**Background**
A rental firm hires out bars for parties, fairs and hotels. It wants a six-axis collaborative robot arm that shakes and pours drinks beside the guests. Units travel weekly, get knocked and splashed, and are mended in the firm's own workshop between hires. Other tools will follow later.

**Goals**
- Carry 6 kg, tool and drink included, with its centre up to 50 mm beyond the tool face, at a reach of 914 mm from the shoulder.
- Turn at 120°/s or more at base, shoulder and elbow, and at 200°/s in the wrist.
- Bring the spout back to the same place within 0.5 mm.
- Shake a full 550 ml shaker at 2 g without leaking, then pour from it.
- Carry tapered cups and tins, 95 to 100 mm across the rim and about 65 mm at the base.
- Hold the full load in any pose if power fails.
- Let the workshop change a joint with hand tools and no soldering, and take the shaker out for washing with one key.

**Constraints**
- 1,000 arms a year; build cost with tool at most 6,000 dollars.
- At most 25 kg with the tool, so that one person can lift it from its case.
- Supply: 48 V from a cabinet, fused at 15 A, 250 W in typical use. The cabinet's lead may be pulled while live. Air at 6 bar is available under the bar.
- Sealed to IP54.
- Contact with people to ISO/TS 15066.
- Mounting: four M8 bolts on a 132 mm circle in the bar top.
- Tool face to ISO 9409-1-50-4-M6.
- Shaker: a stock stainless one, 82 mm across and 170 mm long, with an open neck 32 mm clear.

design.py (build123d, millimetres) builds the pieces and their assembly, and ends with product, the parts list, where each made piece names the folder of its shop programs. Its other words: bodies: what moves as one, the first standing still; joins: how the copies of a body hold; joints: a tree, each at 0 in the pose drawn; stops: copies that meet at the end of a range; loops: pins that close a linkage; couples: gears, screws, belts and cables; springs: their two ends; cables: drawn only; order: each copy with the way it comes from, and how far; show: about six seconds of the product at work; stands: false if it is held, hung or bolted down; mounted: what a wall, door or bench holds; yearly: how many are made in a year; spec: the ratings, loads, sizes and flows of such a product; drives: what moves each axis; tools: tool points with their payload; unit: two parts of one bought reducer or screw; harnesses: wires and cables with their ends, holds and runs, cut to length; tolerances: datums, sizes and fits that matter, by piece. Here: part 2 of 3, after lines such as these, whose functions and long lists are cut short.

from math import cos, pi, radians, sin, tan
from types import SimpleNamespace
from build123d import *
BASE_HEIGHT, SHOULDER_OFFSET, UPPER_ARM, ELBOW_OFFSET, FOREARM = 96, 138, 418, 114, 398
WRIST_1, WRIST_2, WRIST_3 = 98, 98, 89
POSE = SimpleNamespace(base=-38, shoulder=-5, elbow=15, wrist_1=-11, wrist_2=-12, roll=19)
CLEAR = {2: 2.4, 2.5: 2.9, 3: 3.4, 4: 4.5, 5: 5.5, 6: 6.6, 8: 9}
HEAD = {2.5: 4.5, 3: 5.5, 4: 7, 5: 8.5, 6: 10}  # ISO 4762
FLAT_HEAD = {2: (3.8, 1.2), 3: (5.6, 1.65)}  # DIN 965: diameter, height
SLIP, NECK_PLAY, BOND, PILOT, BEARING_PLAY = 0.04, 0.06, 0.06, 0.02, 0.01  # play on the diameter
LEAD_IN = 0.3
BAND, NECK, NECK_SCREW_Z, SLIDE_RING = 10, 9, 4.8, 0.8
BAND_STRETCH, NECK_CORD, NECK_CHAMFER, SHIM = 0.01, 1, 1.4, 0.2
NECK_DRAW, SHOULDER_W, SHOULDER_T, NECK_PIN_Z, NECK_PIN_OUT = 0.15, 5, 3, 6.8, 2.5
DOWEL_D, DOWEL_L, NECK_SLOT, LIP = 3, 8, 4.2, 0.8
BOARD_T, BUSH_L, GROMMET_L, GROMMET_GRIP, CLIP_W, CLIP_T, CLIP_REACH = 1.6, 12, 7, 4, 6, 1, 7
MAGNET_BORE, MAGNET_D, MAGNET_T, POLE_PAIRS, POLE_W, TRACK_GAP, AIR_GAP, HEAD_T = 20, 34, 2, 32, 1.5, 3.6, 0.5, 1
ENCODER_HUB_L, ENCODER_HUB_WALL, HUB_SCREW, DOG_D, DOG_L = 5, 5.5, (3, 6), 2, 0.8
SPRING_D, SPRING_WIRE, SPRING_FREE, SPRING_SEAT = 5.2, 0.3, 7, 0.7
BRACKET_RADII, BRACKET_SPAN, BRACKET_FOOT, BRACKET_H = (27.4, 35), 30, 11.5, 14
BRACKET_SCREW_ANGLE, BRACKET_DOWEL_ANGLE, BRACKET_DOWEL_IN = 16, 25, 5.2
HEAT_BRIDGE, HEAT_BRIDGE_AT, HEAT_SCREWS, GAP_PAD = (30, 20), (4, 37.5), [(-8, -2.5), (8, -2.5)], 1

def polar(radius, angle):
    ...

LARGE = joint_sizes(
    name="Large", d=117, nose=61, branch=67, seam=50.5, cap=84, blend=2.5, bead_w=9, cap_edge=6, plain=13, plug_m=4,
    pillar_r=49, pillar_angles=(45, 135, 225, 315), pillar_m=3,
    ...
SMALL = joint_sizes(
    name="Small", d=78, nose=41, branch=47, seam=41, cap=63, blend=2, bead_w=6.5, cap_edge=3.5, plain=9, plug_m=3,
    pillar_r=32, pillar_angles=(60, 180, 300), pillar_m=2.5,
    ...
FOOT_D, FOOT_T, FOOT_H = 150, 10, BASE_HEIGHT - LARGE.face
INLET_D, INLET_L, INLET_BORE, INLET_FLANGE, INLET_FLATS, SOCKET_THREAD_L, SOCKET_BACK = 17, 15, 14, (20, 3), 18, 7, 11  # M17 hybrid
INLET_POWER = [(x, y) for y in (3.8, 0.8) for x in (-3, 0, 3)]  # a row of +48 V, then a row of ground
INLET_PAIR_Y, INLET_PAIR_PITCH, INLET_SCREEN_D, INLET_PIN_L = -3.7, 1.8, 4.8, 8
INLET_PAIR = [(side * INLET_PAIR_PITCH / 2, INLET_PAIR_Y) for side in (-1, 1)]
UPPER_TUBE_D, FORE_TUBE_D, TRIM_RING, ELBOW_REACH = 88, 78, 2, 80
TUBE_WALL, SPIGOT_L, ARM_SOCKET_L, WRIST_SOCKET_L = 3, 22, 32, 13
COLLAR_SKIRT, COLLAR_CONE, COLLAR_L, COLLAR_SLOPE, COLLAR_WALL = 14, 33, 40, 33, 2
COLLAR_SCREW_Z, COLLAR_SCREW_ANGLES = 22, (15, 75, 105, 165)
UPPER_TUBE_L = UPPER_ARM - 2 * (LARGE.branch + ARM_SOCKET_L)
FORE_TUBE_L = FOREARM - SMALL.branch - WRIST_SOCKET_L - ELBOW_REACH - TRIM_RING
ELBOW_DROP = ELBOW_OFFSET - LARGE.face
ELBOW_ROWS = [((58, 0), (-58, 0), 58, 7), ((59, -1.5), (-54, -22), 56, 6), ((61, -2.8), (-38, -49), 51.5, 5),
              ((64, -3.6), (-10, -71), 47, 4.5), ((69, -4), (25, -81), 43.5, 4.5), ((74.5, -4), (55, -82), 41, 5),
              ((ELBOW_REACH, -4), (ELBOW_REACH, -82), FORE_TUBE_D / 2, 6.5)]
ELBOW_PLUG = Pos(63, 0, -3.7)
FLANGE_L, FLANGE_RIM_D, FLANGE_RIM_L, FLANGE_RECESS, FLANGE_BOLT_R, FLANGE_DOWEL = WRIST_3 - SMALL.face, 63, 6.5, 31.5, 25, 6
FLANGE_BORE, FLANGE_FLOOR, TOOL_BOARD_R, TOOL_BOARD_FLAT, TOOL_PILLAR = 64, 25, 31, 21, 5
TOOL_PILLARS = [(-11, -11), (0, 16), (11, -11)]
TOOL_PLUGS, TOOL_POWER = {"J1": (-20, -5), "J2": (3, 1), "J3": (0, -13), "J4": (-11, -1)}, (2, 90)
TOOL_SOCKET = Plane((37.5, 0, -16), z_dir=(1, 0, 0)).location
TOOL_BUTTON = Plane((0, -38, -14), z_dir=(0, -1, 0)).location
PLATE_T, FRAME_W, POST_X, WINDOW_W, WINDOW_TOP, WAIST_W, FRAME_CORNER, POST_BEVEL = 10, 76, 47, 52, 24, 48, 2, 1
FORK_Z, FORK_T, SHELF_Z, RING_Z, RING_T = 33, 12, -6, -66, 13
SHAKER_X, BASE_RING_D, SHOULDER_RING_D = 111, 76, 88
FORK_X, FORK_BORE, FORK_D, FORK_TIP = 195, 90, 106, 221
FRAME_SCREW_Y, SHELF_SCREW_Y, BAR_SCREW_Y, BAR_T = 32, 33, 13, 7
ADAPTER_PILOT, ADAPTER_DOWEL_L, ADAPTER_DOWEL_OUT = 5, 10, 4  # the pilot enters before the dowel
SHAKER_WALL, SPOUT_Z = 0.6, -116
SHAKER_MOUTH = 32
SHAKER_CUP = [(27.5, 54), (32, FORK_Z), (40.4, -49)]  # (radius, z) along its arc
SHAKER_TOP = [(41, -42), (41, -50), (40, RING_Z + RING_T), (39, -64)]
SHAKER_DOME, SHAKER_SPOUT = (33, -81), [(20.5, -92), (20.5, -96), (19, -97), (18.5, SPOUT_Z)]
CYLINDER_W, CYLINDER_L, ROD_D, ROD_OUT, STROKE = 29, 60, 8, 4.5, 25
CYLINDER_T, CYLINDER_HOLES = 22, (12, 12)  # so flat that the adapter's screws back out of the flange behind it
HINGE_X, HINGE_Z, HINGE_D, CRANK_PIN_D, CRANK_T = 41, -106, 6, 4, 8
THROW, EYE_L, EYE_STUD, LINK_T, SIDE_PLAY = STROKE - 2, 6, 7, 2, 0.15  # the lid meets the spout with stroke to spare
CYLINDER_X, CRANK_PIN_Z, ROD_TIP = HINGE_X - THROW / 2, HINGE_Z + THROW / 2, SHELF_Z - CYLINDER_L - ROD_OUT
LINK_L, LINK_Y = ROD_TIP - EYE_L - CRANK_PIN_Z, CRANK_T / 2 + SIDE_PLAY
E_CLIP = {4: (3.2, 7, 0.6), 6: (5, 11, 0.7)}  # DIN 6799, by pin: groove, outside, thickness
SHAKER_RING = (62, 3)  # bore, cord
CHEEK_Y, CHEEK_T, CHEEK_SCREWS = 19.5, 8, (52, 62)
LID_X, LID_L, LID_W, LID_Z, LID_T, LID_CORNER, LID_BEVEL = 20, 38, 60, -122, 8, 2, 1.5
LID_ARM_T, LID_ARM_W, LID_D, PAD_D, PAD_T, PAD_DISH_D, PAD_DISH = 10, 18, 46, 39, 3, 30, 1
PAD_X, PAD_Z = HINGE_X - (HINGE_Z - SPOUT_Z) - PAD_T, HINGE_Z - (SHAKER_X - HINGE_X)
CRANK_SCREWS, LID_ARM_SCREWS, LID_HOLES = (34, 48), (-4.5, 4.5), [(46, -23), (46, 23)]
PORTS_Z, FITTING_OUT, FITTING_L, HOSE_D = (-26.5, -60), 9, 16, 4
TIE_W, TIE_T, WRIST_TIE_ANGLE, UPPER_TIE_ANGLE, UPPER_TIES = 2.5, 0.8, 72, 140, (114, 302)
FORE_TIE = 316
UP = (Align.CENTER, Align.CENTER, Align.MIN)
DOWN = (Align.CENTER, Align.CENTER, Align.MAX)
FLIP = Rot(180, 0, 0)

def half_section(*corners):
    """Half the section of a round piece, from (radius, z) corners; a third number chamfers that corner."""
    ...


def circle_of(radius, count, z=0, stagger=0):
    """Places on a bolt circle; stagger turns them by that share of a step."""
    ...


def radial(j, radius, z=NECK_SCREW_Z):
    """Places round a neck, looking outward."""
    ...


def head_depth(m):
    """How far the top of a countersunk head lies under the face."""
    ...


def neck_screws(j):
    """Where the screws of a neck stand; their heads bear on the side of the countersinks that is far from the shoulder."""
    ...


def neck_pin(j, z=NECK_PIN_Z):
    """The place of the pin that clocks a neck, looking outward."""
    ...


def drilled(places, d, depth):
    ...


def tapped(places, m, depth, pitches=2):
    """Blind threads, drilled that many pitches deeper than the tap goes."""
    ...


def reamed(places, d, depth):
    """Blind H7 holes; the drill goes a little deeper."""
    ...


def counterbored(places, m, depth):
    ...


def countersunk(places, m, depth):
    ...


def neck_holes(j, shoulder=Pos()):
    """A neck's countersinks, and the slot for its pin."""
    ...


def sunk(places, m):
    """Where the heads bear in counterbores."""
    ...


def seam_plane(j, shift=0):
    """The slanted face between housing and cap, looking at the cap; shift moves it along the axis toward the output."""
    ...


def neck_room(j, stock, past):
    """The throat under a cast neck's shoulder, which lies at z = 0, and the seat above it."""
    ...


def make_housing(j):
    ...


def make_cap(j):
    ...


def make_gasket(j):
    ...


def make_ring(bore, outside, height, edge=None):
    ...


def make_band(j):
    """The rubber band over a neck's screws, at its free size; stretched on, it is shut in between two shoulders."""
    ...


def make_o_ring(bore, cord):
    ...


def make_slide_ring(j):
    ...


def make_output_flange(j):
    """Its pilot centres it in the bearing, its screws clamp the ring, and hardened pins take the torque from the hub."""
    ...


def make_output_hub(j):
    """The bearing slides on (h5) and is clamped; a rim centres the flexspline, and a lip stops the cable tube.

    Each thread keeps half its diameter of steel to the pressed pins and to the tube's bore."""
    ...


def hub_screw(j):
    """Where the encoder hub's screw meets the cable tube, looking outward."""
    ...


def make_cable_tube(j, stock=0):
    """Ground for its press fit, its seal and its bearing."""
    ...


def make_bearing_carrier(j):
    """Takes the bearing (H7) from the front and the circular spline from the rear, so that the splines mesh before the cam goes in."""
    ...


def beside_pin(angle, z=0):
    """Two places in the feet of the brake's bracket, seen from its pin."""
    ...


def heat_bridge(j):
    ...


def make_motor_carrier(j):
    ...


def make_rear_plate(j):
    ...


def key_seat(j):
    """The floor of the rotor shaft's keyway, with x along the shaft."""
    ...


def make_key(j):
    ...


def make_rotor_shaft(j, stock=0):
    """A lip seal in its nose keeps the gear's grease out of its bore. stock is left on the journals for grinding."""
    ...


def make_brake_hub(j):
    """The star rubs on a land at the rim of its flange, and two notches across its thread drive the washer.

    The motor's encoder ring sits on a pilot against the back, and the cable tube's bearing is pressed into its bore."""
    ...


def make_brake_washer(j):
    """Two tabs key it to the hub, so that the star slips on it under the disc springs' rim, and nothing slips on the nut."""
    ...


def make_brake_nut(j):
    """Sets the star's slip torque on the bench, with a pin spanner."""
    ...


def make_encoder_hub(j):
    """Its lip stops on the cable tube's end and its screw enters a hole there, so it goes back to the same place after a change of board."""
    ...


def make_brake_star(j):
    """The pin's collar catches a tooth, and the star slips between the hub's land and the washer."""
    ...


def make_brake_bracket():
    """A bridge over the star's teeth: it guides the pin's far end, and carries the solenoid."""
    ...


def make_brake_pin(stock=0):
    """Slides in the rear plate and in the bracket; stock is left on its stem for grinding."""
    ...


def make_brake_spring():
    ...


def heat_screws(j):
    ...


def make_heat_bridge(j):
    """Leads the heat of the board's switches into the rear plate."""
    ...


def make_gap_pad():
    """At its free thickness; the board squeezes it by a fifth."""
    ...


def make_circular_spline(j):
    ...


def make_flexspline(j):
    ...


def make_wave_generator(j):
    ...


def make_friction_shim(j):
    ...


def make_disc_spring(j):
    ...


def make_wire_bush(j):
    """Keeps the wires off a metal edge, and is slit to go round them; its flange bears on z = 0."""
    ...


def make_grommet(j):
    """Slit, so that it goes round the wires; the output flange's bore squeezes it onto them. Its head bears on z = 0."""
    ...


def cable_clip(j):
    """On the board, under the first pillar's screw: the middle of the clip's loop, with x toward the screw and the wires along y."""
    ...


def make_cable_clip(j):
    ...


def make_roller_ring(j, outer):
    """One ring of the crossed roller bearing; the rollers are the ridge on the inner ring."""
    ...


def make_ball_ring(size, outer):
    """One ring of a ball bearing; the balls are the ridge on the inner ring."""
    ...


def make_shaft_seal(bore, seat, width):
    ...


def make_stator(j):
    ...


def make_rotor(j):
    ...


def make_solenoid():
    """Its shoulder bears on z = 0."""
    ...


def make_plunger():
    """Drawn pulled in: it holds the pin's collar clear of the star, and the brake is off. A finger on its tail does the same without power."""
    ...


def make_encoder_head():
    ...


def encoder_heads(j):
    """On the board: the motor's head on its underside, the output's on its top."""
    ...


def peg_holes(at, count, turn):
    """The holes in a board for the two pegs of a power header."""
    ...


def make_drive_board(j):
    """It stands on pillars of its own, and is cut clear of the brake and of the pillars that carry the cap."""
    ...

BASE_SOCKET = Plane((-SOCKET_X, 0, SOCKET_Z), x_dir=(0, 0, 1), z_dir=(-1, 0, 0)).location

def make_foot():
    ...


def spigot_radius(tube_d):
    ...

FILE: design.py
def make_tube(d, length):
    """A link's tube, bored at both ends for the spigots that are bonded in."""
    outside, inside, seat = d / 2, d / 2 - TUBE_WALL, d / 2 - TUBE_WALL + 0.5
    with BuildPart() as tube:
        revolve(half_section((seat, 0, LEAD_IN), (outside, 0), (outside, length), (seat, length, LEAD_IN), (seat, length - SPIGOT_L - 1),
                             (inside, length - SPIGOT_L - 2), (inside, SPIGOT_L + 2), (seat, SPIGOT_L + 1)))
    return tube.part


def collar_radius(z, depth=0):
    """Radius of the collar's cone at height z, so deep under its skin."""
    return LARGE.r - (z - COLLAR_SKIRT) * tan(radians(COLLAR_SLOPE)) - depth / cos(radians(COLLAR_SLOPE))


def collar_screws(halves=(0, 180)):
    return [Rot(0, 0, half + a) * Pos(collar_radius(COLLAR_SCREW_Z), 0, COLLAR_SCREW_Z) * Rot(0, 90 - COLLAR_SLOPE, 0)
            for half in halves for a in COLLAR_SCREW_ANGLES]


def collar_shell():
    j, tube, neck = LARGE, UPPER_TUBE_D / 2 + 0.2, LARGE.neck_d / 2 + 0.1
    inner_z = [COLLAR_SKIRT + (collar_radius(COLLAR_SKIRT, COLLAR_WALL) - r) / tan(radians(COLLAR_SLOPE)) for r in (tube, neck)]
    with BuildPart() as collar:
        with BuildSketch(Plane.XZ) as section:
            Polygon((neck, 0.2), (j.r, 0.5), (j.r, COLLAR_SKIRT), (collar_radius(COLLAR_CONE), COLLAR_CONE), (tube + 1.3, COLLAR_L - 0.5),
                    (tube, COLLAR_L), (tube, inner_z[0]), (neck, inner_z[1]), align=None)
            fillet(section.vertices().filter_by_position(Axis.Y, 5, 20), 14)
            fillet(section.vertices().filter_by_position(Axis.Y, 28, 36), 6)
        revolve(revolution_arc=180)
    return collar.part


def make_collar_half():
    with BuildPart() as collar:
        add(collar_shell())
        countersunk(collar_screws((0,)), 2, 3)
    return collar.part


def make_arm_socket():
    """Joins the upper arm's tube to a large housing, under the collar."""
    j, spigot, end = LARGE, spigot_radius(UPPER_TUBE_D), ARM_SOCKET_L + SPIGOT_L
    rim = (j.seat - NECK_PLAY) / 2
    knee = COLLAR_SKIRT + (collar_radius(COLLAR_SKIRT, COLLAR_WALL) - rim) / tan(radians(COLLAR_SLOPE))
    with BuildPart() as socket:
        revolve(half_section((rim - 8, 0, 1), (rim, 0, NECK_CHAMFER), (rim, knee), (collar_radius(ARM_SOCKET_L, COLLAR_WALL), ARM_SOCKET_L),
                             (spigot, ARM_SOCKET_L), (spigot, end, 0.6), (spigot - 3.5, end, 1), (spigot - 3.5, 27), (rim - 8, 12)))
        drilled(radial(j, rim), j.neck_screw[0], 9)
        drilled([neck_pin(j)], DOWEL_D, 9)
        tapped([place * Pos(0, 0, -COLLAR_WALL) for place in collar_screws()], 2, 5)
    return socket.part


def make_wrist_socket():
    """Joins the forearm's tube to wrist 1."""
    j, spigot, end = SMALL, spigot_radius(FORE_TUBE_D), WRIST_SOCKET_L + SPIGOT_L
    rim = (j.seat - NECK_PLAY) / 2
    with BuildPart() as socket:
        revolve(half_section((rim - 6, 0, 1), (rim, 0, NECK_CHAMFER), (rim, BAND), (FORE_TUBE_D / 2, BAND), (FORE_TUBE_D / 2, WRIST_SOCKET_L),
                             (spigot, WRIST_SOCKET_L), (spigot, end, 0.6), (spigot - 3, end, 1), (spigot - 3, 18), (rim - 6, BAND)))
        drilled(radial(j, rim), j.neck_screw[0], 7)
        drilled([neck_pin(j)], DOWEL_D, 7)
    return socket.part


def elbow_sections(hollow):
    sections = []
    for inner, outer, half_width, wall in ELBOW_ROWS:
        a, b, less = Vector(inner[0], 0, inner[1]), Vector(outer[0], 0, outer[1]), wall if hollow else 0
        plane = Plane((a + b) / 2, x_dir=b - a, z_dir=(b - a).cross(Vector(0, 1, 0)))
        with BuildSketch(plane) as section:
            Ellipse((b - a).length / 2 - less, half_width - less)
        sections.append(section.sketch)
    return sections


ELBOW_END = Plane((ELBOW_REACH, 0, -ELBOW_DROP), x_dir=(0, 0, -1), z_dir=(1, 0, 0)).location


def elbow_body(stock=0):
    with BuildPart() as body:
        loft(elbow_sections(False))
        Cylinder(LARGE.neck_d / 2 + stock, NECK + stock, align=UP)
        with Locations(ELBOW_END):
            Cylinder(spigot_radius(FORE_TUBE_D) + stock, TRIM_RING + SPIGOT_L + stock, align=UP)
    return body.part


def elbow_room(stock=0, past=0):
    j = LARGE
    with BuildPart() as room:
        loft(elbow_sections(True))
        revolve(half_section((j.throat / 2, 1), (j.throat / 2, -SHOULDER_T - 1), (j.r + 4, -SHOULDER_T - SHOULDER_W), (j.r + 4, 1)), mode=Mode.SUBTRACT)
        add(neck_room(j, stock, past))
        with Locations(ELBOW_END):
            Cylinder(FORE_TUBE_D / 2 - 6, TRIM_RING + SPIGOT_L + past, align=UP)
    return room.part


def make_elbow():
    j, seat, spigot, end = LARGE, LARGE.seat / 2, spigot_radius(FORE_TUBE_D), TRIM_RING + SPIGOT_L
    with BuildPart() as elbow:
        add(elbow_body())
        add(elbow_room(), mode=Mode.SUBTRACT)
        revolve(half_section((seat, NECK - LEAD_IN), (seat + LEAD_IN, NECK), (seat, NECK)), mode=Mode.SUBTRACT)
        revolve(ELBOW_END * half_section((spigot, end - LEAD_IN), (spigot, end), (spigot - LEAD_IN, end)), ELBOW_END.z_axis, mode=Mode.SUBTRACT)
        neck_holes(j)
        drilled([ELBOW_PLUG * Pos(0, 0, 2)], j.plug_m, 8)
    return elbow.part


def make_trim_ring():
    return make_ring(2 * spigot_radius(FORE_TUBE_D) + 0.4, FORE_TUBE_D, TRIM_RING)


def make_tool_flange():
    j, rim, recess = SMALL, FLANGE_RIM_D / 2, FLANGE_RECESS / 2
    with BuildPart() as flange:
        revolve(half_section((0, 6 - FLANGE_L), (recess, 6 - FLANGE_L), (recess, -FLANGE_L, 0.5), (rim, -FLANGE_L, 0.5), (rim, FLANGE_RIM_L - FLANGE_L),
                             (j.r, FLANGE_RIM_L - FLANGE_L, 1), (j.r, 0, 0.8), (j.neck_d / 2, 0), (j.neck_d / 2, NECK), (j.seat / 2, NECK, LEAD_IN),
                             (j.seat / 2, 0), (FLANGE_BORE / 2, 0), (FLANGE_BORE / 2, -FLANGE_FLOOR), (0, -FLANGE_FLOOR)))
        neck_holes(j)
        tapped([place * FLIP for place in circle_of(FLANGE_BOLT_R, 4, -FLANGE_L, 0.5)], 6, 9.7, pitches=1.5)
        reamed([Pos(FLANGE_BOLT_R, 0, -FLANGE_L) * FLIP], FLANGE_DOWEL, 7)
        tapped([Pos(x, y, -FLANGE_FLOOR) for x, y in TOOL_PILLARS], 2.5, 4.4)
        for place, thread, spot in ((TOOL_SOCKET, 16, 19), (TOOL_BUTTON, 12, 15)):
            drilled([place], thread, 7)
            drilled([place * Pos(0, 0, 2)], spot, 2)
    return flange.part


def make_tool_board():
    with BuildPart() as board:
        with BuildSketch():
            Circle(TOOL_BOARD_R)
            with Locations((TOOL_BOARD_FLAT, -TOOL_BOARD_FLAT)):
                Rectangle(70, 70, align=(Align.MAX, Align.MIN), mode=Mode.INTERSECT)
            with Locations(TOOL_PILLARS):
                Circle(1.35, mode=Mode.SUBTRACT)
            add(peg_holes(TOOL_PLUGS["J1"], *TOOL_POWER), mode=Mode.SUBTRACT)
        extrude(amount=BOARD_T)
    return board.part


# Both sockets screw into an M16 x 1.5 hole, and their flanges bear on z = 0.
SOCKET_SHANK = [(0, -SOCKET_BACK), (6, -SOCKET_BACK), (6, -SOCKET_THREAD_L), (8, -SOCKET_THREAD_L, 0.5), (8, 0)]


def make_base_socket():
    """A male M17 inlet, so that the cabinet's live lead ends in sleeves. The data pair stands in a screen of its own, beyond the ground pins."""
    (flange, floor), barrel, bore = INLET_FLANGE, INLET_D / 2, INLET_BORE / 2
    with BuildPart() as socket:
        revolve(half_section(*SOCKET_SHANK, (flange / 2, 0), (flange / 2, floor, 0.5), (barrel, floor), (barrel, INLET_L, 0.6),
                             (bore, INLET_L, LEAD_IN), (bore, floor), (0, floor)))
        with GridLocations(INLET_FLATS + 2, 0, 2, 1):  # spanner flats
            Box(2, flange, floor, align=UP, mode=Mode.SUBTRACT)
        with BuildSketch(Plane.XY.offset(floor)):
            with Locations((0, INLET_PAIR_Y)):
                Circle(INLET_SCREEN_D / 2)
                Circle(INLET_SCREEN_D / 2 - 0.3, mode=Mode.SUBTRACT)
            with Locations(INLET_POWER):
                Circle(0.5)
            with Locations(INLET_PAIR):
                Circle(0.3)
        extrude(amount=INLET_PIN_L)
        with Locations((bore, 0, floor)):  # the key, which enters before the pins
            Box(2, 1.5, INLET_L - floor - 1, align=UP)
    return socket.part


def make_tool_socket():
    """An M12 outlet."""
    with BuildPart() as socket:
        revolve(half_section(*SOCKET_SHANK, (9, 0), (9, 4, 0.6), (6, 4), (6, -3), (4, -3), (4, 3), (0, 3)))
        drilled(circle_of(2.8, 12, 3), 0.8, 4)
    return socket.part


def make_button():
    with BuildPart() as button:
        revolve(half_section((0, -14), (5, -14), (5, -8), (6, -8, 0.4), (6, 0), (7, 0), (7, 1.6, 0.7), (4.8, 1.6), (4.8, 0.6), (4.4, 0.6),
                             (4.4, 2.4, 0.6), (0, 2.4)))
    return button.part


# ---------------------------------------------------------------- shaker tool
def facing_x(x, y, z, way=1):
    return Plane((x, y, z), z_dir=(way, 0, 0)).location


SIDES = (-FRAME_SCREW_Y, FRAME_SCREW_Y)
ADAPTER_BOLTS = [facing_x(PLATE_T, *polar(FLANGE_BOLT_R, a)) for a in (45, 135, 225, 315)]
ADAPTER_DOWELS = [facing_x(0, *polar(FLANGE_BOLT_R, a), -1) for a in (0, 90, 180, 270)]  # the tool goes on in any of four turns
SHELF_BACK = [facing_x(0, y, SHELF_Z + PLATE_T / 2, -1) for y in (-SHELF_SCREW_Y, SHELF_SCREW_Y)]
SHELF_FRONT = [facing_x(POST_X + BAR_T, y, SHELF_Z + PLATE_T / 2) for y in (-BAR_SCREW_Y, BAR_SCREW_Y)]
FORK_SCREWS = [Pos(x + PLATE_T / 2, y, FORK_Z + FORK_T) for x in (0, POST_X) for y in SIDES]
RING_SCREWS = [Pos(POST_X + PLATE_T / 2, y, RING_Z) * FLIP for y in SIDES]
CHEEK_BOLTS = [Pos(x, y, RING_Z + RING_T) for x in CHEEK_SCREWS for y in (-CHEEK_Y, CHEEK_Y)]
CYLINDER_SCREWS = [Pos(CYLINDER_X + x * CYLINDER_HOLES[0] / 2, y * CYLINDER_HOLES[1] / 2, SHELF_Z + PLATE_T) for x in (-1, 1) for y in (-1, 1)]
CRANK_BOLTS = [Pos(x, 0, LID_Z) * FLIP for x in CRANK_SCREWS]
LID_ARM_BOLTS = [Pos(LID_X + LID_ARM_T / 2, y, LID_Z + LID_T) for y in LID_ARM_SCREWS]
PORTS = [Plane((CYLINDER_X - 3.5, -CYLINDER_W / 2, z), x_dir=(0, 0, -1), z_dir=(0, -1, 0)).location for z in PORTS_Z]


def beyond(places, thickness):
    """The same screws' places on the far side of the plate that they pass."""
    return [place * Pos(0, 0, -thickness) for place in places]


def post_corner(shape):
    """Whether a vertex or edge lies on one of the frame's two front corners."""
    return abs(shape.center().X - POST_X - PLATE_T) + abs(abs(shape.center().Y) - FRAME_W / 2) < 0.01

def make_adapter_plate():
    with BuildPart() as plate:
        with BuildSketch(Plane.YZ):
            with BuildLine():
                Polyline((-FRAME_W / 2, 0), (-FRAME_W / 2, FORK_Z), (FRAME_W / 2, FORK_Z), (FRAME_W / 2, 0))
                ThreePointArc((FRAME_W / 2, 0), (0, -FRAME_W / 2), (-FRAME_W / 2, 0))
            make_face()
        extrude(amount=PLATE_T, dir=(1, 0, 0))
        with Locations(facing_x(0, 0, 0, -1)):  # pilot for the flange's recess
            Cylinder((FLANGE_RECESS - SLIP) / 2, ADAPTER_PILOT, align=UP)
        chamfer(plate.edges().sort_by(Axis.X)[0], 0.5)
        drilled([facing_x(PLATE_T, 0, 0)], 26, PLATE_T + ADAPTER_PILOT)
        with Locations(ADAPTER_DOWELS):
            CounterSinkHole(FLANGE_DOWEL / 2, FLANGE_DOWEL / 2 + 1, PLATE_T, 90)
        counterbored(ADAPTER_BOLTS, 6, PLATE_T)
        counterbored(SHELF_BACK, 4, PLATE_T)
        tapped(beyond(FORK_SCREWS[:2], FORK_T), 4, 10)
    return plate.part


def make_shelf():
    with BuildPart() as shelf:
        with Locations((PLATE_T, 0, SHELF_Z)):
            Box(POST_X - PLATE_T, FRAME_W, PLATE_T, align=(Align.MIN, Align.CENTER, Align.MIN))
        counterbored(CYLINDER_SCREWS, 4, PLATE_T)
        tapped(beyond(SHELF_BACK, PLATE_T), 4, 12)
        tapped(beyond(SHELF_FRONT, BAR_T), 4, 8.5)
    return shelf.part


def make_window_plate():
    foot = RING_Z + RING_T
    with BuildPart() as plate:
        with BuildSketch(Plane.YZ.offset(POST_X)):
            with Locations((0, foot)):
                Rectangle(FRAME_W, FORK_Z - foot, align=(Align.CENTER, Align.MIN))
                RectangleRounded(WINDOW_W, 2 * (WINDOW_TOP - foot), 8, mode=Mode.SUBTRACT)
        extrude(amount=PLATE_T)
        chamfer(plate.edges().filter_by(post_corner), POST_BEVEL)
        with BuildSketch(Plane.YZ.offset(POST_X)):  # the bar across the window, to which the shelf is screwed
            with Locations((0, SHELF_Z + PLATE_T / 2)):
                Rectangle(WINDOW_W, 2 * PLATE_T)
                with GridLocations(0, 3 * PLATE_T, 1, 2):
                    RectangleRounded(WINDOW_W, 2 * PLATE_T, 3.5, mode=Mode.SUBTRACT)
        extrude(amount=BAR_T)
        counterbored(SHELF_FRONT, 4, BAR_T)
        tapped(beyond(FORK_SCREWS[2:], FORK_T) + beyond(RING_SCREWS, RING_T), 4, 10)
    return plate.part


def make_fork_plate():
    """Rings the shaker's base, and ends in a fork for a tapered cup or tin 95 to 100 across; the glasses stay on the bar."""
    front = POST_X + PLATE_T
    with BuildPart() as plate:
        with BuildSketch(Plane.XY.offset(FORK_Z)) as outline:
            Rectangle(front, FRAME_W, align=(Align.MIN, Align.CENTER))
            Rectangle(SHAKER_X, WAIST_W, align=(Align.MIN, Align.CENTER))
            with Locations((SHAKER_X, 0)):
                Circle(BASE_RING_D / 2)
            with Locations((FORK_X, 0)):
                Circle(FORK_D / 2)
            fillet(outline.vertices().filter_by(lambda v: front - 1 < v.X < FORK_X and abs(v.Y) < FRAME_W / 2 - 1), 7)
            fillet(outline.vertices().filter_by(post_corner), FRAME_CORNER)
            with Locations((FORK_X, 0)):
                Circle(FORK_BORE / 2, mode=Mode.SUBTRACT)
            with Locations((FORK_TIP, 0)):
                Rectangle(FORK_D, FORK_D, align=(Align.MIN, Align.CENTER), mode=Mode.SUBTRACT)
            fillet(outline.vertices().group_by(Axis.X)[-1], 1.5)
            with Locations((SHAKER_X, 0)):
                Circle(SHAKER_CUP[1][0], mode=Mode.SUBTRACT)
            with Locations(((PLATE_T + POST_X) / 2, 0)):
                RectangleRounded(POST_X - PLATE_T - 4, WINDOW_W + 4, 7, mode=Mode.SUBTRACT)
        extrude(amount=FORK_T)
        counterbored(FORK_SCREWS, 4, FORK_T)
        drilled([Pos(SHAKER_X, 0, FORK_Z) * FLIP], SHAKER_RING[0] + 2 * SHAKER_RING[1], SHAKER_RING[1] + 0.5)  # seat of the soft ring
    return plate.part


def make_ring_plate():
    """Rings the shaker's shoulder, and keeps its top on."""
    with BuildPart() as plate:
        with BuildSketch(Plane.XY.offset(RING_Z)) as outline:
            with Locations((POST_X, 0)):
                Rectangle(PLATE_T, FRAME_W, align=(Align.MIN, Align.CENTER))
                Rectangle(SHAKER_X - POST_X, WAIST_W + 2, align=(Align.MIN, Align.CENTER))
            with Locations((SHAKER_X, 0)):
                Circle(SHOULDER_RING_D / 2)
            fillet(outline.vertices().filter_by(lambda v: POST_X + 1 < v.X < SHAKER_X and abs(v.Y) < FRAME_W / 2 - 1), 7)
            fillet(outline.vertices().filter_by(post_corner), FRAME_CORNER)
            with Locations((SHAKER_X, 0)):
                Circle(SHAKER_TOP[2][0], mode=Mode.SUBTRACT)
        extrude(amount=RING_T)
        counterbored(RING_SCREWS + CHEEK_BOLTS, 4, RING_T)
    return plate.part


def make_hinge_cheek():
    nose, front = 7, CHEEK_SCREWS[1] + 5
    with BuildPart() as cheek:
        with BuildSketch(Plane.XZ) as outline:
            with BuildLine():
                Polyline((HINGE_X + nose, HINGE_Z), (HINGE_X + nose, RING_Z - 20), (front, RING_Z - 12), (front, RING_Z), (POST_X - 2, RING_Z),
                         (HINGE_X - nose, RING_Z - 16), (HINGE_X - nose, HINGE_Z))
                ThreePointArc((HINGE_X - nose, HINGE_Z), (HINGE_X, HINGE_Z - nose), (HINGE_X + nose, HINGE_Z))
            make_face()
            fillet(outline.vertices().filter_by_position(Axis.Y, RING_Z - 21, RING_Z - 1), 5.5)
            with Locations((HINGE_X, HINGE_Z)):
                Circle(HINGE_D / 2, mode=Mode.SUBTRACT)
        extrude(amount=CHEEK_T / 2, both=True)
        tapped([Pos(x, 0, RING_Z) for x in CHEEK_SCREWS], 4, 8.5)
    return cheek.part


def make_lid_crank():
    """The links swing it through 90 degrees, and stand in line with the rod while the lid presses."""
    base, arm, length = LID_Z + LID_T, Pos(HINGE_X, HINGE_Z) * Rot(0, 0, 135), THROW / 2 / cos(radians(45))
    with BuildPart() as crank:
        with BuildSketch(Plane.XZ) as outline:
            with Locations((HINGE_X, base)):
                Rectangle(20, 14, align=(Align.CENTER, Align.MIN))
            with Locations(arm * Pos(length / 2, 0)):
                SlotCenterToCenter(length, 10)
            fillet(outline.vertices().filter_by_position(Axis.Y, HINGE_Z, base + 14.1), 2.5)
            with Locations(arm * Pos(length, 0)):
                Circle(CRANK_PIN_D / 2, mode=Mode.SUBTRACT)
            with Locations(arm):
                Circle(HINGE_D / 2, mode=Mode.SUBTRACT)
        extrude(amount=CRANK_T / 2, both=True)
        tapped(beyond(CRANK_BOLTS, LID_T), 3, 6.2)
    return crank.part


def make_hinge_spacer():
    return make_ring(HINGE_D + 0.1, 12, CHEEK_Y - (CHEEK_T + CRANK_T) / 2 - 0.1)


def make_rod_eye():
    """Its M4 stud screws into the cylinder's rod; the shoulder bears on z = 0."""
    with BuildPart() as eye:
        revolve(half_section((0, -EYE_L - 4.5), (ROD_D / 2, -EYE_L - 4.5, 1), (ROD_D / 2, 0), (1.5, 0), (1.5, 1.4), (2, 1.4),
                             (2, EYE_STUD, 0.5), (0, EYE_STUD)))
        drilled([Pos(0, ROD_D / 2, -EYE_L) * Rot(-90, 0, 0)], CRANK_PIN_D, ROD_D)
    return eye.part


def make_lid_link():
    with BuildPart() as link:
        with BuildSketch():
            with Locations((LINK_L / 2, 0)):
                SlotCenterToCenter(LINK_L, 9)
            with Locations((0, 0), (LINK_L, 0)):
                Circle(CRANK_PIN_D / 2, mode=Mode.SUBTRACT)
        extrude(amount=LINK_T)
    return link.part


def make_lid_plate():
    with BuildPart() as plate:
        with BuildSketch(Plane.XY.offset(LID_Z)):
            with Locations((LID_X, 0)):
                RectangleRounded(LID_L, LID_W, LID_CORNER, align=(Align.MIN, Align.CENTER))
        extrude(amount=LID_T)
        chamfer(plate.edges().group_by(Axis.Z)[-1], LID_BEVEL)
        counterbored(CRANK_BOLTS + LID_ARM_BOLTS, 3, LID_T)
        drilled([Pos(x, y, LID_Z + LID_T) for x, y in LID_HOLES], CLEAR[5], LID_T)
    return plate.part


def make_lid_arm():
    with BuildPart() as arm:
        with BuildSketch(Plane.YZ.offset(LID_X)) as outline:
            with Locations((0, PAD_Z)):
                Circle(LID_D / 2)
                Rectangle(LID_ARM_W, LID_Z - PAD_Z, align=(Align.CENTER, Align.MIN))
            fillet(outline.vertices().filter_by_position(Axis.Y, PAD_Z + 5, LID_Z - 5), 30)
        extrude(amount=LID_ARM_T)
        drilled([facing_x(LID_X + LID_ARM_T, 0, PAD_Z)], PAD_D, LID_X + LID_ARM_T - PAD_X)
        tapped(beyond(LID_ARM_BOLTS, LID_T), 3, 6.2)
    return arm.part


def make_lid_pad():
    """Soft silicone; the lid presses its raised rim onto the spout with 20 N."""
    rim, dish, floor = PAD_D / 2 - 0.1, PAD_DISH_D / 2, PAD_T - PAD_DISH
    with BuildPart() as pad:
        revolve(half_section((0, 0), (rim, 0), (rim, PAD_T, LEAD_IN), (dish, PAD_T), (dish - PAD_DISH, floor), (0, floor)))
    return pad.part


def make_shaker_cup():
    with BuildPart() as cup:
        for wall, mode in ((0, Mode.ADD), (SHAKER_WALL, Mode.SUBTRACT)):
            base, belly, rim = [(r - wall, z - wall) for r, z in SHAKER_CUP]
            with BuildSketch(Plane.XZ) as section:
                with BuildLine():
                    ThreePointArc(base, belly, rim)
                    Polyline(rim, (0, rim[1]), (0, base[1] - 1), (base[0] - 5, base[1] - 1), (base[0] - 3.5, base[1]), base)
                make_face()
                fillet(section.vertices().sort_by(Axis.X)[-2], 2)
            revolve(mode=mode)
    return cup.part


def make_shaker_top():
    with BuildPart() as top:
        for wall, mode in ((0, Mode.ADD), (SHAKER_WALL, Mode.SUBTRACT)):
            skirt, dome, spout = [[(r - wall, z + wall) for r, z in row] for row in (SHAKER_TOP, [SHAKER_DOME], SHAKER_SPOUT)]
            with BuildSketch(Plane.XZ) as section:
                with BuildLine():
                    ThreePointArc(skirt[-1], dome[0], spout[0])
                    Polyline(*spout, (0, spout[-1][1]), (0, skirt[0][1]), *skirt)
                make_face()
                fillet(section.vertices().group_by(Axis.Y)[0].sort_by(Axis.X)[-1], 2)
            revolve(mode=mode)
        drilled([Pos(0, 0, SPOUT_Z + 2)], SHAKER_MOUTH, 2)  # ice, drink and rinse go in here, and the lid's pad shuts on the rim
    return top.part


def make_cylinder_body():
    with BuildPart() as body:
        with BuildSketch(Plane.XY.offset(SHELF_Z)):
            with Locations((CYLINDER_X, 0)):
                RectangleRounded(CYLINDER_T, CYLINDER_W, 3)
                with PolarLocations(CYLINDER_T / 2, 2):  # sensor grooves
                    Rectangle(4, 4, mode=Mode.SUBTRACT)
        extrude(amount=-CYLINDER_L)
        drilled([Pos(CYLINDER_X, 0, SHELF_Z - 18)], 16, STROKE + 8)
        drilled([Pos(CYLINDER_X, 0, SHELF_Z - 18)], ROD_D, CYLINDER_L)
        drilled(beyond(CYLINDER_SCREWS, PLATE_T), 4, 9)
        drilled(PORTS, 5, 4.5)
    return body.part


def make_cylinder_rod():
    with BuildPart() as rod:
        with Locations((CYLINDER_X, 0, SHELF_Z - 18)):
            Cylinder(7.97, 8, align=DOWN)
            Cylinder(ROD_D / 2 - 0.03, SHELF_Z - 18 - ROD_TIP, align=DOWN)
        drilled([Pos(CYLINDER_X, 0, ROD_TIP) * FLIP], 4, 10)
    return rod.part


def make_fitting():
    """A push-in elbow with a throttle screw; the hose leaves along x."""
    with BuildPart() as fitting:
        revolve(half_section((0, -3.5), (2.5, -3.5), (2.5, 0), (4.5, 0), (4.5, 14, 0.8), (1.5, 14), (1.5, 16), (3, 16), (3, 19, 0.4), (0, 19)))
        with Locations(facing_x(0, 0, FITTING_OUT)):
            Cylinder(4.2, FITTING_L - 2.5, align=UP)
            Cylinder(3, FITTING_L, align=UP)
        with Locations(facing_x(FITTING_L, 0, FITTING_OUT)):  # the collar that frees the hose
            Cylinder(4.2, 1.2, align=DOWN)
    return fitting.part


def make_cable_tie(d, levels=(0,)):
    """Drawn tight round a tube and the two hoses that lie on it at +x."""
    hoses = d / 2 + HOSE_D / 2
    with BuildPart() as tie:
        with BuildSketch() as loop:
            Circle(d / 2)
            Polygon((hoses - 8, -d / 4), (hoses + HOSE_D / 2, -HOSE_D), (hoses + HOSE_D / 2, HOSE_D), (hoses - 8, d / 4), align=None)
            inside = loop.sketch
            offset(amount=TIE_T)
            add(inside, mode=Mode.SUBTRACT)
        extrude(amount=TIE_W + 1.2 * max(map(abs, levels)), both=len(levels) > 1)
        if len(levels) > 1:
            rims = [Edge.make_spline([(place * Pos(0, 0, z)).position for place, z in zip(circle_of(r, len(levels)), levels)], periodic=True,
                                     parameters=list(range(len(levels) + 1))) for r in (d / 2 - 5, d / 2 + 10)]
            extrude(Face.make_surface_from_curves(*rims), TIE_W, dir=(0, 0, 1), mode=Mode.INTERSECT)
        with Locations((hoses + HOSE_D / 2 + 0.2, 0, levels[0] + TIE_W / 2)):
            Box(3.5, 4.5, 4.5, align=(Align.MIN, Align.CENTER, Align.CENTER))
    return tie.part


def make_hose_tie():
    """Binds the two hoses, which lie side by side along y and run along z."""
    with BuildPart() as tie:
        with BuildSketch():
            SlotCenterToCenter(HOSE_D, HOSE_D + 2 * TIE_T, rotation=90)
            SlotCenterToCenter(HOSE_D, HOSE_D, rotation=90, mode=Mode.SUBTRACT)
        extrude(amount=TIE_W / 2, both=True)
        with Locations((0, HOSE_D + 0.2)):
            Box(4.5, 3.5, 4.5, align=(Align.CENTER, Align.MIN, Align.CENTER))
    return tie.part


# ---------------------------------------------------------------- standard parts
def hexagon(across, z):
    with BuildSketch(Plane.XY.offset(z)) as sketch:
        RegularPolygon(across / 2, 6, major_radius=False, rotation=30)
    return sketch.sketch


def make_cap_screw(m, length):
    with BuildPart() as screw:
        Cylinder(m / 2, length, align=DOWN)
        Cylinder(HEAD[m] / 2, m, align=UP)
        extrude(hexagon(0.8 * m, m), -0.55 * m, mode=Mode.SUBTRACT)
    return screw.part


def make_flat_screw(m, length):
    d, height = FLAT_HEAD[m]
    with BuildPart() as screw:
        revolve(half_section((0, -length), (m / 2, -length), (m / 2, -height), (d / 2, (d - m) / 2 - height), (d / 2, 0), (0, 0)))
        extrude(hexagon(0.65 * m, 0), -0.5 * m, mode=Mode.SUBTRACT)
    return screw.part


def make_set_screw(m, length):
    with BuildPart() as screw:
        revolve(half_section((0, -length), (m / 2, -length, 0.5), (m / 2, 0), (0, 0)))
        extrude(hexagon(m / 2, 0), -2, mode=Mode.SUBTRACT)
    return screw.part


def make_dog_screw(m, length):
    """A set screw with a dog point, which starts at z = 0."""
    dog, top = (DOG_D - SLIP) / 2, length - DOG_L
    with BuildPart() as screw:
        revolve(half_section((0, -DOG_L), (dog, -DOG_L), (dog, 0), (m / 2, 0, 0.2), (m / 2, top), (0, top)))
        extrude(hexagon(m / 2, top), -2, mode=Mode.SUBTRACT)
    return screw.part


def make_dowel(d, length):
    with BuildPart() as dowel:
        revolve(half_section((0, 0), (d / 2, 0, LEAD_IN), (d / 2, length, LEAD_IN), (0, length)))
    return dowel.part


def make_headed_pin(d, grip):
    """Grooved for an E-clip; the middle of its grip is at z = 0."""
    (groove, _, t), r, z = E_CLIP[d], (d - SLIP) / 2, grip / 2
    with BuildPart() as pin:
        revolve(half_section((0, -z - 1.5), (0.8 * d, -z - 1.5, 0.5), (0.8 * d, -z), (r, -z), (r, z), (groove / 2, z), (groove / 2, z + t + 0.05),
                             (r, z + t + 0.05), (r, z + t + 1.5, LEAD_IN), (0, z + t + 1.5)))
    return pin.part


def make_clip(groove, outside, t, gap):
    with BuildPart() as clip:
        with BuildSketch():
            Circle(outside / 2)
            Circle(groove / 2, mode=Mode.SUBTRACT)
            Rectangle(outside, gap, align=(Align.MIN, Align.CENTER), mode=Mode.SUBTRACT)
        extrude(amount=t)
    return clip.part


def make_circlip(j):
    groove, t, back, lug = j.circlip
    with BuildPart() as clip:
        with BuildSketch():
            with Locations((back / 4, 0)):
                Circle(groove / 2 + 0.75 * back)
            with Locations((-groove / 2, 0)):
                RectangleRounded(2 * lug, 2 * lug + 2, 1.5)
            with Locations([(-(groove + lug - 0.6) / 2, y) for y in (-lug / 2 - 1, lug / 2 + 1)]):
                Circle(1, mode=Mode.SUBTRACT)
            Circle(groove / 2, mode=Mode.SUBTRACT)
            Rectangle(groove, 2, align=(Align.MAX, Align.CENTER), mode=Mode.SUBTRACT)
        extrude(amount=t)
    return clip.part


def make_pillar(m, length, stud):
    with BuildPart() as pillar:
        extrude(hexagon(2 * m - 0.5, 0), length)
        Cylinder(m / 2, stud, align=DOWN)
        drilled([Pos(0, 0, length)], m, min(length - 0.8, 7))
    return pillar.part


# ---------------------------------------------------------------- where the links stand
def frame(origin, x_dir, z_dir):
    return Plane(origin, x_dir=x_dir, z_dir=z_dir).location


TURRET = Rot(0, 0, POSE.base)
UPPER = TURRET * Pos(0, -SHOULDER_OFFSET, BASE_HEIGHT) * Rot(0, POSE.shoulder, 0)
FORE = UPPER * Pos(0, ELBOW_OFFSET, UPPER_ARM) * Rot(0, POSE.elbow, 0)
WRIST = FORE * Pos(FOREARM, -WRIST_1, 0) * Rot(0, POSE.wrist_1, 0)
HAND = WRIST * Pos(0, 0, -WRIST_2) * Rot(0, 0, POSE.wrist_2)
TOOL = HAND * Pos(WRIST_3, 0, 0) * Rot(POSE.roll, 0, 0)
FOOT = Rot(0, 0, -90)  # its socket looks away from the bar
SIZES = [LARGE] * 3 + [SMALL] * 3
JOINTS = [TURRET * frame((0, 0, BASE_HEIGHT), (0, -1, 0), (0, 0, -1)), UPPER * frame((0, 0, 0), (0, 0, 1), (0, 1, 0)),
          UPPER * frame((0, 0, UPPER_ARM), (0, 0, -1), (0, 1, 0)), FORE * frame((FOREARM, 0, 0), (-1, 0, 0), (0, -1, 0)),
          WRIST * frame((0, 0, 0), (0, 1, 0), (0, 0, -1)), HAND * frame((0, 0, 0), (0, 0, 1), (1, 0, 0))]
BRANCHES = [place * j.port for place, j in zip(JOINTS, SIZES)]
ELBOW = FORE * frame((0, -ELBOW_DROP, 0), (1, 0, 0), (0, -1, 0))
FLANGE = TOOL * frame((-FLANGE_L, 0, 0), (0, 0, 1), (-1, 0, 0))
# The neck that takes each joint's output flange, and that output in its own turn.
NECKS = [FOOT * Pos(0, 0, FOOT_H), BRANCHES[0], ELBOW, BRANCHES[4], BRANCHES[5], FLANGE]
OUTPUTS = [neck * Pos(0, 0, j.face) * FLIP for neck, j in zip(NECKS, SIZES)]
TOOL_BOARD = FLANGE * Pos(0, 0, TOOL_PILLAR - FLANGE_FLOOR)
HINGE = TOOL * frame((HINGE_X, 0, HINGE_Z), (1, 0, 0), (0, 1, 0))
LINK_PINS = [TOOL * frame((CYLINDER_X, 0, CRANK_PIN_Z + z), (1, 0, 0), (0, 1, 0)) for z in (0, LINK_L)]
WRIST_TIE, FOREARM_TIE = JOINTS[4] * Rot(0, 0, WRIST_TIE_ANGLE), FORE * frame((FORE_TIE, 0, 0), (0, 1, 0), (-1, 0, 0))
HOSE_TIE = TOOL * frame((-52, -20, -135), (0.35, 0.9, 0), (-0.9, 0.35, 0.25))
ARM_TIES = [UPPER * Rot(0, 0, UPPER_TIE_ANGLE) * Pos(0, 0, z) for z in UPPER_TIES]


def copies(frames, piece, *places):
    return [f * place * piece for f in frames for place in places or [Pos()]]


def housed(j, piece, *places):
    """A piece's copies in the three joints of one size."""
    return copies([f for f, size in zip(JOINTS, SIZES) if size is j], piece, *places)


def driven(j, piece, *places):
    """The same for a piece that turns with the output."""
    return copies([f for f, size in zip(OUTPUTS, SIZES) if size is j], piece, *places)


def at_z(z):
    return Pos(0, 0, z)


def on_pillars(j, z):
    return [Rot(0, 0, a) * Pos(j.pillar_r, 0, z) * FLIP for a in j.pillar_angles]


def on_posts(j, z):
    return [j.board * Rot(0, 0, a) * Pos(j.post_r, 0, z) for a in j.post_angles]


if __name__ == "__main__":
    L, S = LARGE, SMALL
    assembly = Compound(children=[
        FOOT * make_foot(),  # Foot-1
        FOOT * BASE_SOCKET * make_base_socket(),  # Base socket-1
        *housed(L, make_housing(L)),  # Large housing
        *housed(L, make_set_screw(L.plug_m, 4), L.plug * at_z(-0.1)),  # Large plug screw
        *housed(L, make_gasket(L), seam_plane(L).location),  # Large gasket
        *housed(L, make_cap(L)),  # Large cap
        *housed(L, make_cap_screw(L.pillar_m, 8), *on_pillars(L, L.cap_seat)),  # Large cap screw
        *housed(L, make_bearing_carrier(L)),  # Large bearing carrier
        *housed(L, make_motor_carrier(L)),  # Large motor carrier
        *housed(L, make_cap_screw(*L.tie_screw), *sunk(circle_of(L.tie_r, L.ties, L.nose), L.tie_screw[0])),  # Large tie screw
        *housed(L, make_dowel(DOWEL_D, DOWEL_L), *[Pos(*L.dowel, z - DOWEL_L / 2) for z in (L.split, L.web)]),  # Large dowel
        *housed(L, make_roller_ring(L, True), at_z(L.roller_z)),  # Large output bearing outer ring
        *driven(L, make_roller_ring(L, False), at_z(L.roller_z)),  # Large output bearing inner ring
        *housed(L, make_shaft_seal(*L.output_seal), at_z(L.nose - LEAD_IN - L.output_seal[2])),  # Large output seal
        *driven(L, make_output_hub(L)),  # Large output hub
        *driven(L, make_output_flange(L)),  # Large output flange
        *driven(L, make_cap_screw(*L.flange_screw), *[Pos(x, y, L.face - L.dish) for x, y in L.flange_screws]),  # Large flange screw
        *driven(L, make_dowel(*L.drive_pin[:2]), *[Pos(x, y, L.hub_top - L.drive_pin[2]) for x, y in L.drive_pins]),  # Large drive pin
        *driven(L, make_slide_ring(L), at_z(L.face - NECK - SLIDE_RING)),  # Large slide ring
        *driven(L, make_cable_tube(L)),  # Large cable tube
        *driven(L, make_flexspline(L)),  # Large flexspline
        *driven(L, make_cap_screw(*L.boss_screw), *[p * FLIP for p in circle_of(L.boss_r, L.bolts, L.boss_z - L.boss_t)]),  # Large flexspline screw
        *housed(L, make_circular_spline(L)),  # Large circular spline
        *housed(L, make_cap_screw(*L.spline_screw), *[p * FLIP for p in circle_of(L.spline_r, L.splines, L.gear_z, 0.5)]),  # Large spline screw
        *housed(L, make_wave_generator(L)),  # Large wave generator
        *housed(L, make_key(L), key_seat(L)),  # Large key
        *housed(L, make_circlip(L), at_z(L.shaft_top)),  # Large circlip
        *driven(L, make_friction_shim(L)),  # Large friction shim
        *housed(L, make_ring(L.output_seal[1], L.roller[1] - 0.2, SHIM), at_z(L.roller_z - SHIM)),  # Large output shim
        *housed(L, make_ring(L.input_seal[1], L.ball[1] - 0.2, SHIM), at_z(L.front_z + L.ball[2])),  # Large rotor shim
        *housed(L, make_shaft_seal(*L.input_seal), at_z(L.gear_z - 0.5) * FLIP),  # Large input seal
        *housed(L, make_rotor_shaft(L)),  # Large rotor shaft
        *housed(L, make_shaft_seal(*L.tube_seal), at_z(L.shaft_end) * FLIP),  # Large tube seal
        *housed(L, make_ball_ring(L.ball, True), at_z(L.front_z), at_z(L.tail_z)),  # Large rotor bearing outer ring
        *housed(L, make_ball_ring(L.ball, False), at_z(L.front_z), at_z(L.tail_z)),  # Large rotor bearing inner ring
        *housed(L, make_stator(L)),  # Large stator
        *housed(L, make_rotor(L)),  # Large rotor
        *housed(L, make_rear_plate(L)),  # Large rear plate
        *housed(L, make_brake_hub(L)),  # Large brake hub
        *housed(L, make_brake_star(L), at_z(L.star_z)),  # Large brake star
        *housed(L, make_brake_washer(L), at_z(L.washer_z)),  # Large brake washer
        *housed(L, make_disc_spring(L), *[at_z(L.nut_z - k * L.disc[2]) * FLIP for k in range(L.discs)]),  # Large disc spring
        *housed(L, make_brake_nut(L), at_z(L.nut_z)),  # Large brake nut
        *housed(L, make_ball_ring(L.tail_ball, True), at_z(L.tail_ball_z)),  # Large tube bearing outer ring
        *driven(L, make_ball_ring(L.tail_ball, False), at_z(L.tail_ball_z)),  # Large tube bearing inner ring
        *housed(L, make_ring(MAGNET_BORE, MAGNET_D, MAGNET_T), at_z(L.magnet_z)),  # Large motor encoder ring
        *driven(L, make_ring(MAGNET_BORE, MAGNET_D, MAGNET_T), at_z(L.ring_z)),  # Large output encoder ring
        *driven(L, make_encoder_hub(L)),  # Large encoder hub
        *driven(L, make_dog_screw(*HUB_SCREW), hub_screw(L)),  # Large hub screw
        *driven(L, make_wire_bush(L), at_z(L.encoder_z) * FLIP),  # Large wire bush
        *driven(L, make_grommet(L), at_z(L.face - L.dish)),  # Large grommet
        *housed(L, make_pillar(L.pillar_m, L.board_pillar, L.stud), *on_posts(L, -L.board_pillar)),  # Large board pillar
        *housed(L, make_drive_board(L), L.board),  # Large drive board
        *housed(L, make_cap_screw(L.pillar_m, 6), *on_posts(L, BOARD_T)[1:]),  # Large board screw
        *housed(L, make_cable_clip(L), cable_clip(L)),  # Large cable clip
        *housed(L, make_cap_screw(L.pillar_m, 8), on_posts(L, BOARD_T + 2 * CLIP_T)[0]),  # Large clip screw
        *housed(L, make_pillar(L.pillar_m, L.cap_pillar, L.stud), *on_pillars(L, L.back_z)),  # Large cap pillar
        *housed(L, make_encoder_head(), L.board * encoder_heads(L)[0]),  # Motor encoder head
        *housed(L, make_encoder_head(), L.board * encoder_heads(L)[1]),  # Output encoder head
        *housed(L, make_brake_bracket(), L.brake),  # Brake bracket
        *housed(L, make_dowel(DOWEL_D, DOWEL_L), *[L.brake * p for p in beside_pin(BRACKET_DOWEL_ANGLE, BRACKET_DOWEL_IN - DOWEL_L)]),  # Bracket dowel
        *housed(L, make_cap_screw(*L.bracket_screw), *[L.brake * p for p in beside_pin(BRACKET_SCREW_ANGLE, BRACKET_FOOT)]),  # Large bracket screw
        *housed(L, make_solenoid(), L.brake * at_z(BRACKET_H)),  # Brake solenoid
        *housed(L, make_plunger(), L.brake * at_z(BRACKET_H)),  # Brake plunger

        *housed(L, make_brake_pin(), L.brake),  # Brake pin
        *housed(L, make_brake_spring(), L.brake * at_z(-SPRING_SEAT)),  # Brake spring
        *housed(L, make_heat_bridge(L), heat_bridge(L)),  # Heat bridge
        *housed(L, make_cap_screw(3, 12), *[heat_bridge(L) * p for p in sunk(heat_screws(L), 3)]),  # Heat bridge screw
        *housed(L, make_gap_pad(), heat_bridge(L) * at_z(L.board_pillar - GAP_PAD)),  # Gap pad
        *housed(S, make_housing(S)),  # Small housing
        *housed(S, make_set_screw(S.plug_m, 4), S.plug * at_z(-0.1)),  # Small plug screw
        *housed(S, make_gasket(S), seam_plane(S).location),  # Small gasket
        *housed(S, make_cap(S)),  # Small cap
        *housed(S, make_cap_screw(S.pillar_m, 8), *on_pillars(S, S.cap_seat)),  # Small cap screw
        *housed(S, make_bearing_carrier(S)),  # Small bearing carrier
        *housed(S, make_motor_carrier(S)),  # Small motor carrier
        *housed(S, make_cap_screw(*S.tie_screw), *sunk(circle_of(S.tie_r, S.ties, S.nose), S.tie_screw[0])),  # Small tie screw
        *housed(S, make_dowel(DOWEL_D, DOWEL_L), *[Pos(*S.dowel, z - DOWEL_L / 2) for z in (S.split, S.web)]),  # Small dowel
        *housed(S, make_roller_ring(S, True), at_z(S.roller_z)),  # Small output bearing outer ring
        *driven(S, make_roller_ring(S, False), at_z(S.roller_z)),  # Small output bearing inner ring
        *housed(S, make_shaft_seal(*S.output_seal), at_z(S.nose - S.output_seal[2])),  # Small output seal
        *driven(S, make_output_hub(S)),  # Small output hub
        *driven(S, make_output_flange(S)),  # Small output flange
        *driven(S, make_cap_screw(*S.flange_screw), *[Pos(x, y, S.face - S.dish) for x, y in S.flange_screws]),  # Small flange screw
        *driven(S, make_dowel(*S.drive_pin[:2]), *[Pos(x, y, S.hub_top - S.drive_pin[2]) for x, y in S.drive_pins]),  # Small drive pin
        *driven(S, make_slide_ring(S), at_z(S.face - NECK - SLIDE_RING)),  # Small slide ring
        *driven(S, make_cable_tube(S)),  # Small cable tube
        *driven(S, make_flexspline(S)),  # Small flexspline
        *driven(S, make_cap_screw(*S.boss_screw), *[p * FLIP for p in circle_of(S.boss_r, S.bolts, S.boss_z - S.boss_t)]),  # Small flexspline screw
        *housed(S, make_circular_spline(S)),  # Small circular spline
        *housed(S, make_cap_screw(*S.spline_screw), *[p * FLIP for p in circle_of(S.spline_r, S.splines, S.gear_z, 0.5)]),  # Small spline screw
        *housed(S, make_wave_generator(S)),  # Small wave generator
        *housed(S, make_key(S), key_seat(S)),  # Small key
        *housed(S, make_circlip(S), at_z(S.shaft_top)),  # Small circlip
        *driven(S, make_friction_shim(S)),  # Small friction shim
        *housed(S, make_ring(S.output_seal[1], S.roller[1] - 0.2, SHIM), at_z(S.roller_z - SHIM)),  # Small output shim
        *housed(S, make_ring(S.input_seal[1], S.ball[1] - 0.2, SHIM), at_z(S.front_z + S.ball[2])),  # Small rotor shim
        *housed(S, make_shaft_seal(*S.input_seal), at_z(S.gear_z - 0.5) * FLIP),  # Small input seal
        *housed(S, make_rotor_shaft(S)),  # Small rotor shaft
        *housed(S, make_shaft_seal(*S.tube_seal), at_z(S.shaft_end) * FLIP),  # Small tube seal
        *housed(S, make_ball_ring(S.ball, True), at_z(S.front_z), at_z(S.tail_z)),  # Small rotor bearing outer ring
        *housed(S, make_ball_ring(S.ball, False), at_z(S.front_z), at_z(S.tail_z)),  # Small rotor bearing inner ring
        *housed(S, make_stator(S)),  # Small stator
        *housed(S, make_rotor(S)),  # Small rotor
        *housed(S, make_rear_plate(S)),  # Small rear plate
        *housed(S, make_brake_hub(S)),  # Small brake hub
        *housed(S, make_brake_star(S), at_z(S.star_z)),  # Small brake star
        *housed(S, make_brake_washer(S), at_z(S.washer_z)),  # Small brake washer
        *housed(S, make_disc_spring(S), *[at_z(S.nut_z - k * S.disc[2]) * FLIP for k in range(S.discs)]),  # Small disc spring
        *housed(S, make_brake_nut(S), at_z(S.nut_z)),  # Small brake nut
        *housed(S, make_ball_ring(S.tail_ball, True), at_z(S.tail_ball_z)),  # Small tube bearing outer ring
        *driven(S, make_ball_ring(S.tail_ball, False), at_z(S.tail_ball_z)),  # Small tube bearing inner ring
        *housed(S, make_ring(MAGNET_BORE, MAGNET_D, MAGNET_T), at_z(S.magnet_z)),  # Small motor encoder ring
        *driven(S, make_ring(MAGNET_BORE, MAGNET_D, MAGNET_T), at_z(S.ring_z)),  # Small output encoder ring
        *driven(S, make_encoder_hub(S)),  # Small encoder hub
        *driven(S, make_dog_screw(*HUB_SCREW), hub_screw(S)),  # Small hub screw
        *driven(S, make_wire_bush(S), at_z(S.encoder_z) * FLIP),  # Small wire bush
        *driven(S, make_grommet(S), at_z(S.face - S.dish)),  # Small grommet
        *housed(S, make_pillar(S.pillar_m, S.board_pillar, S.stud), *on_posts(S, -S.board_pillar)),  # Small board pillar
        *housed(S, make_drive_board(S), S.board),  # Small drive board
        *housed(S, make_cap_screw(S.pillar_m, 6), *on_posts(S, BOARD_T)[1:]),  # Small board screw
        *housed(S, make_cable_clip(S), cable_clip(S)),  # Small cable clip
        *housed(S, make_cap_screw(S.pillar_m, 8), on_posts(S, BOARD_T + 2 * CLIP_T)[0]),  # Small clip screw
        *housed(S, make_pillar(S.pillar_m, S.cap_pillar, S.stud), *on_pillars(S, S.back_z)),  # Small cap pillar
        *housed(S, make_encoder_head(), S.board * encoder_heads(S)[0]),  # Motor encoder head
        *housed(S, make_encoder_head(), S.board * encoder_heads(S)[1]),  # Output encoder head
        *housed(S, make_brake_bracket(), S.brake),  # Brake bracket
        *housed(S, make_dowel(DOWEL_D, DOWEL_L), *[S.brake * p for p in beside_pin(BRACKET_DOWEL_ANGLE, BRACKET_DOWEL_IN - DOWEL_L)]),  # Bracket dowel
        *housed(S, make_cap_screw(*S.bracket_screw), *[S.brake * p for p in beside_pin(BRACKET_SCREW_ANGLE, BRACKET_FOOT)]),  # Small bracket screw
        *housed(S, make_solenoid(), S.brake * at_z(BRACKET_H)),  # Brake solenoid
        *housed(S, make_plunger(), S.brake * at_z(BRACKET_H)),  # Brake plunger
        *housed(S, make_brake_pin(), S.brake),  # Brake pin
        *housed(S, make_brake_spring(), S.brake * at_z(-SPRING_SEAT)),  # Brake spring
        *copies(NECKS[:3] + BRANCHES[1:3], make_flat_screw(*L.neck_screw), *neck_screws(L)),  # Large neck screw
        *copies(NECKS[3:] + BRANCHES[3:4], make_flat_screw(*S.neck_screw), *neck_screws(S)),  # Small neck screw
        *copies(NECKS[:3] + BRANCHES[1:3], make_dowel(DOWEL_D, DOWEL_L), neck_pin(L) * at_z(NECK_PIN_OUT - DOWEL_L)),  # Large neck pin
        *copies(NECKS[3:] + BRANCHES[3:4], make_dowel(DOWEL_D, DOWEL_L), neck_pin(S) * at_z(NECK_PIN_OUT - DOWEL_L)),  # Small neck pin
        *copies(NECKS[:3] + BRANCHES[1:3], make_o_ring(L.seat - 2 * NECK_CORD, NECK_CORD), at_z(0.4 * NECK_CORD)),  # Large neck seal
        *copies(NECKS[3:] + BRANCHES[3:4], make_o_ring(S.seat - 2 * NECK_CORD, NECK_CORD), at_z(0.4 * NECK_CORD)),  # Small neck seal
        *copies(NECKS[:3], make_band(L)),  # Large band
        *copies(NECKS[3:] + BRANCHES[3:4], make_band(S)),  # Small band
        *copies(BRANCHES[1:3], make_arm_socket()),  # Arm socket
        BRANCHES[1] * at_z(ARM_SOCKET_L) * make_tube(UPPER_TUBE_D, UPPER_TUBE_L),  # Upper arm tube-1
        *copies(BRANCHES[1:3], make_collar_half(), Pos(), Rot(0, 0, 180)),  # Collar half
        *copies(BRANCHES[1:3], make_flat_screw(2, 6), *beyond(collar_screws(), head_depth(2))),  # Collar screw
        ELBOW * make_elbow(),  # Elbow-1
        ELBOW * ELBOW_PLUG * make_set_screw(L.plug_m, 4),  # Elbow plug screw-1
        ELBOW * ELBOW_END * make_trim_ring(),  # Trim ring-1
        ELBOW * ELBOW_END * at_z(TRIM_RING) * make_tube(FORE_TUBE_D, FORE_TUBE_L),  # Forearm tube-1
        BRANCHES[3] * make_wrist_socket(),  # Wrist socket-1
        FLANGE * make_tool_flange(),  # Tool flange-1
        FLANGE * TOOL_SOCKET * make_tool_socket(),  # Tool socket-1
        FLANGE * TOOL_BUTTON * make_button(),  # Guiding button-1
        *copies([FLANGE], make_pillar(2.5, TOOL_PILLAR, 3.5), *[Pos(x, y, -FLANGE_FLOOR) for x, y in TOOL_PILLARS]),  # Tool board pillar
        TOOL_BOARD * make_tool_board(),  # Tool board-1
        *copies([TOOL_BOARD], make_cap_screw(2.5, 5), *[Pos(x, y, BOARD_T) for x, y in TOOL_PILLARS]),  # Tool board screw
        TOOL * facing_x(ADAPTER_DOWEL_OUT, 0, FLANGE_BOLT_R, -1) * make_dowel(FLANGE_DOWEL, ADAPTER_DOWEL_L),  # Adapter dowel-1
        TOOL * make_adapter_plate(),  # Adapter plate-1
        *copies([TOOL], make_cap_screw(6, 12), *sunk(ADAPTER_BOLTS, 6)),  # Adapter screw
        TOOL * make_shelf(),  # Shelf-1
        TOOL * make_window_plate(),  # Window plate-1
        TOOL * make_fork_plate(),  # Fork plate-1
        TOOL * make_ring_plate(),  # Ring plate-1
        *copies([TOOL], make_cap_screw(4, 16), *sunk(SHELF_BACK + RING_SCREWS + CHEEK_BOLTS + FORK_SCREWS, 4)),  # Frame screw
        *copies([TOOL], make_cap_screw(4, 10), *sunk(SHELF_FRONT, 4)),  # Bar screw
        *copies([TOOL], make_hinge_cheek(), Pos(0, -CHEEK_Y), Pos(0, CHEEK_Y)),  # Hinge cheek
        TOOL * make_cylinder_body(),  # Cylinder body-1
        TOOL * make_cylinder_rod(),  # Cylinder rod-1
        *copies([TOOL], make_cap_screw(4, 12), *sunk(CYLINDER_SCREWS, 4)),  # Cylinder screw
        *copies([TOOL], make_fitting(), *PORTS),  # Air fitting
        TOOL * Pos(CYLINDER_X, 0, ROD_TIP) * make_rod_eye(),  # Rod eye-1
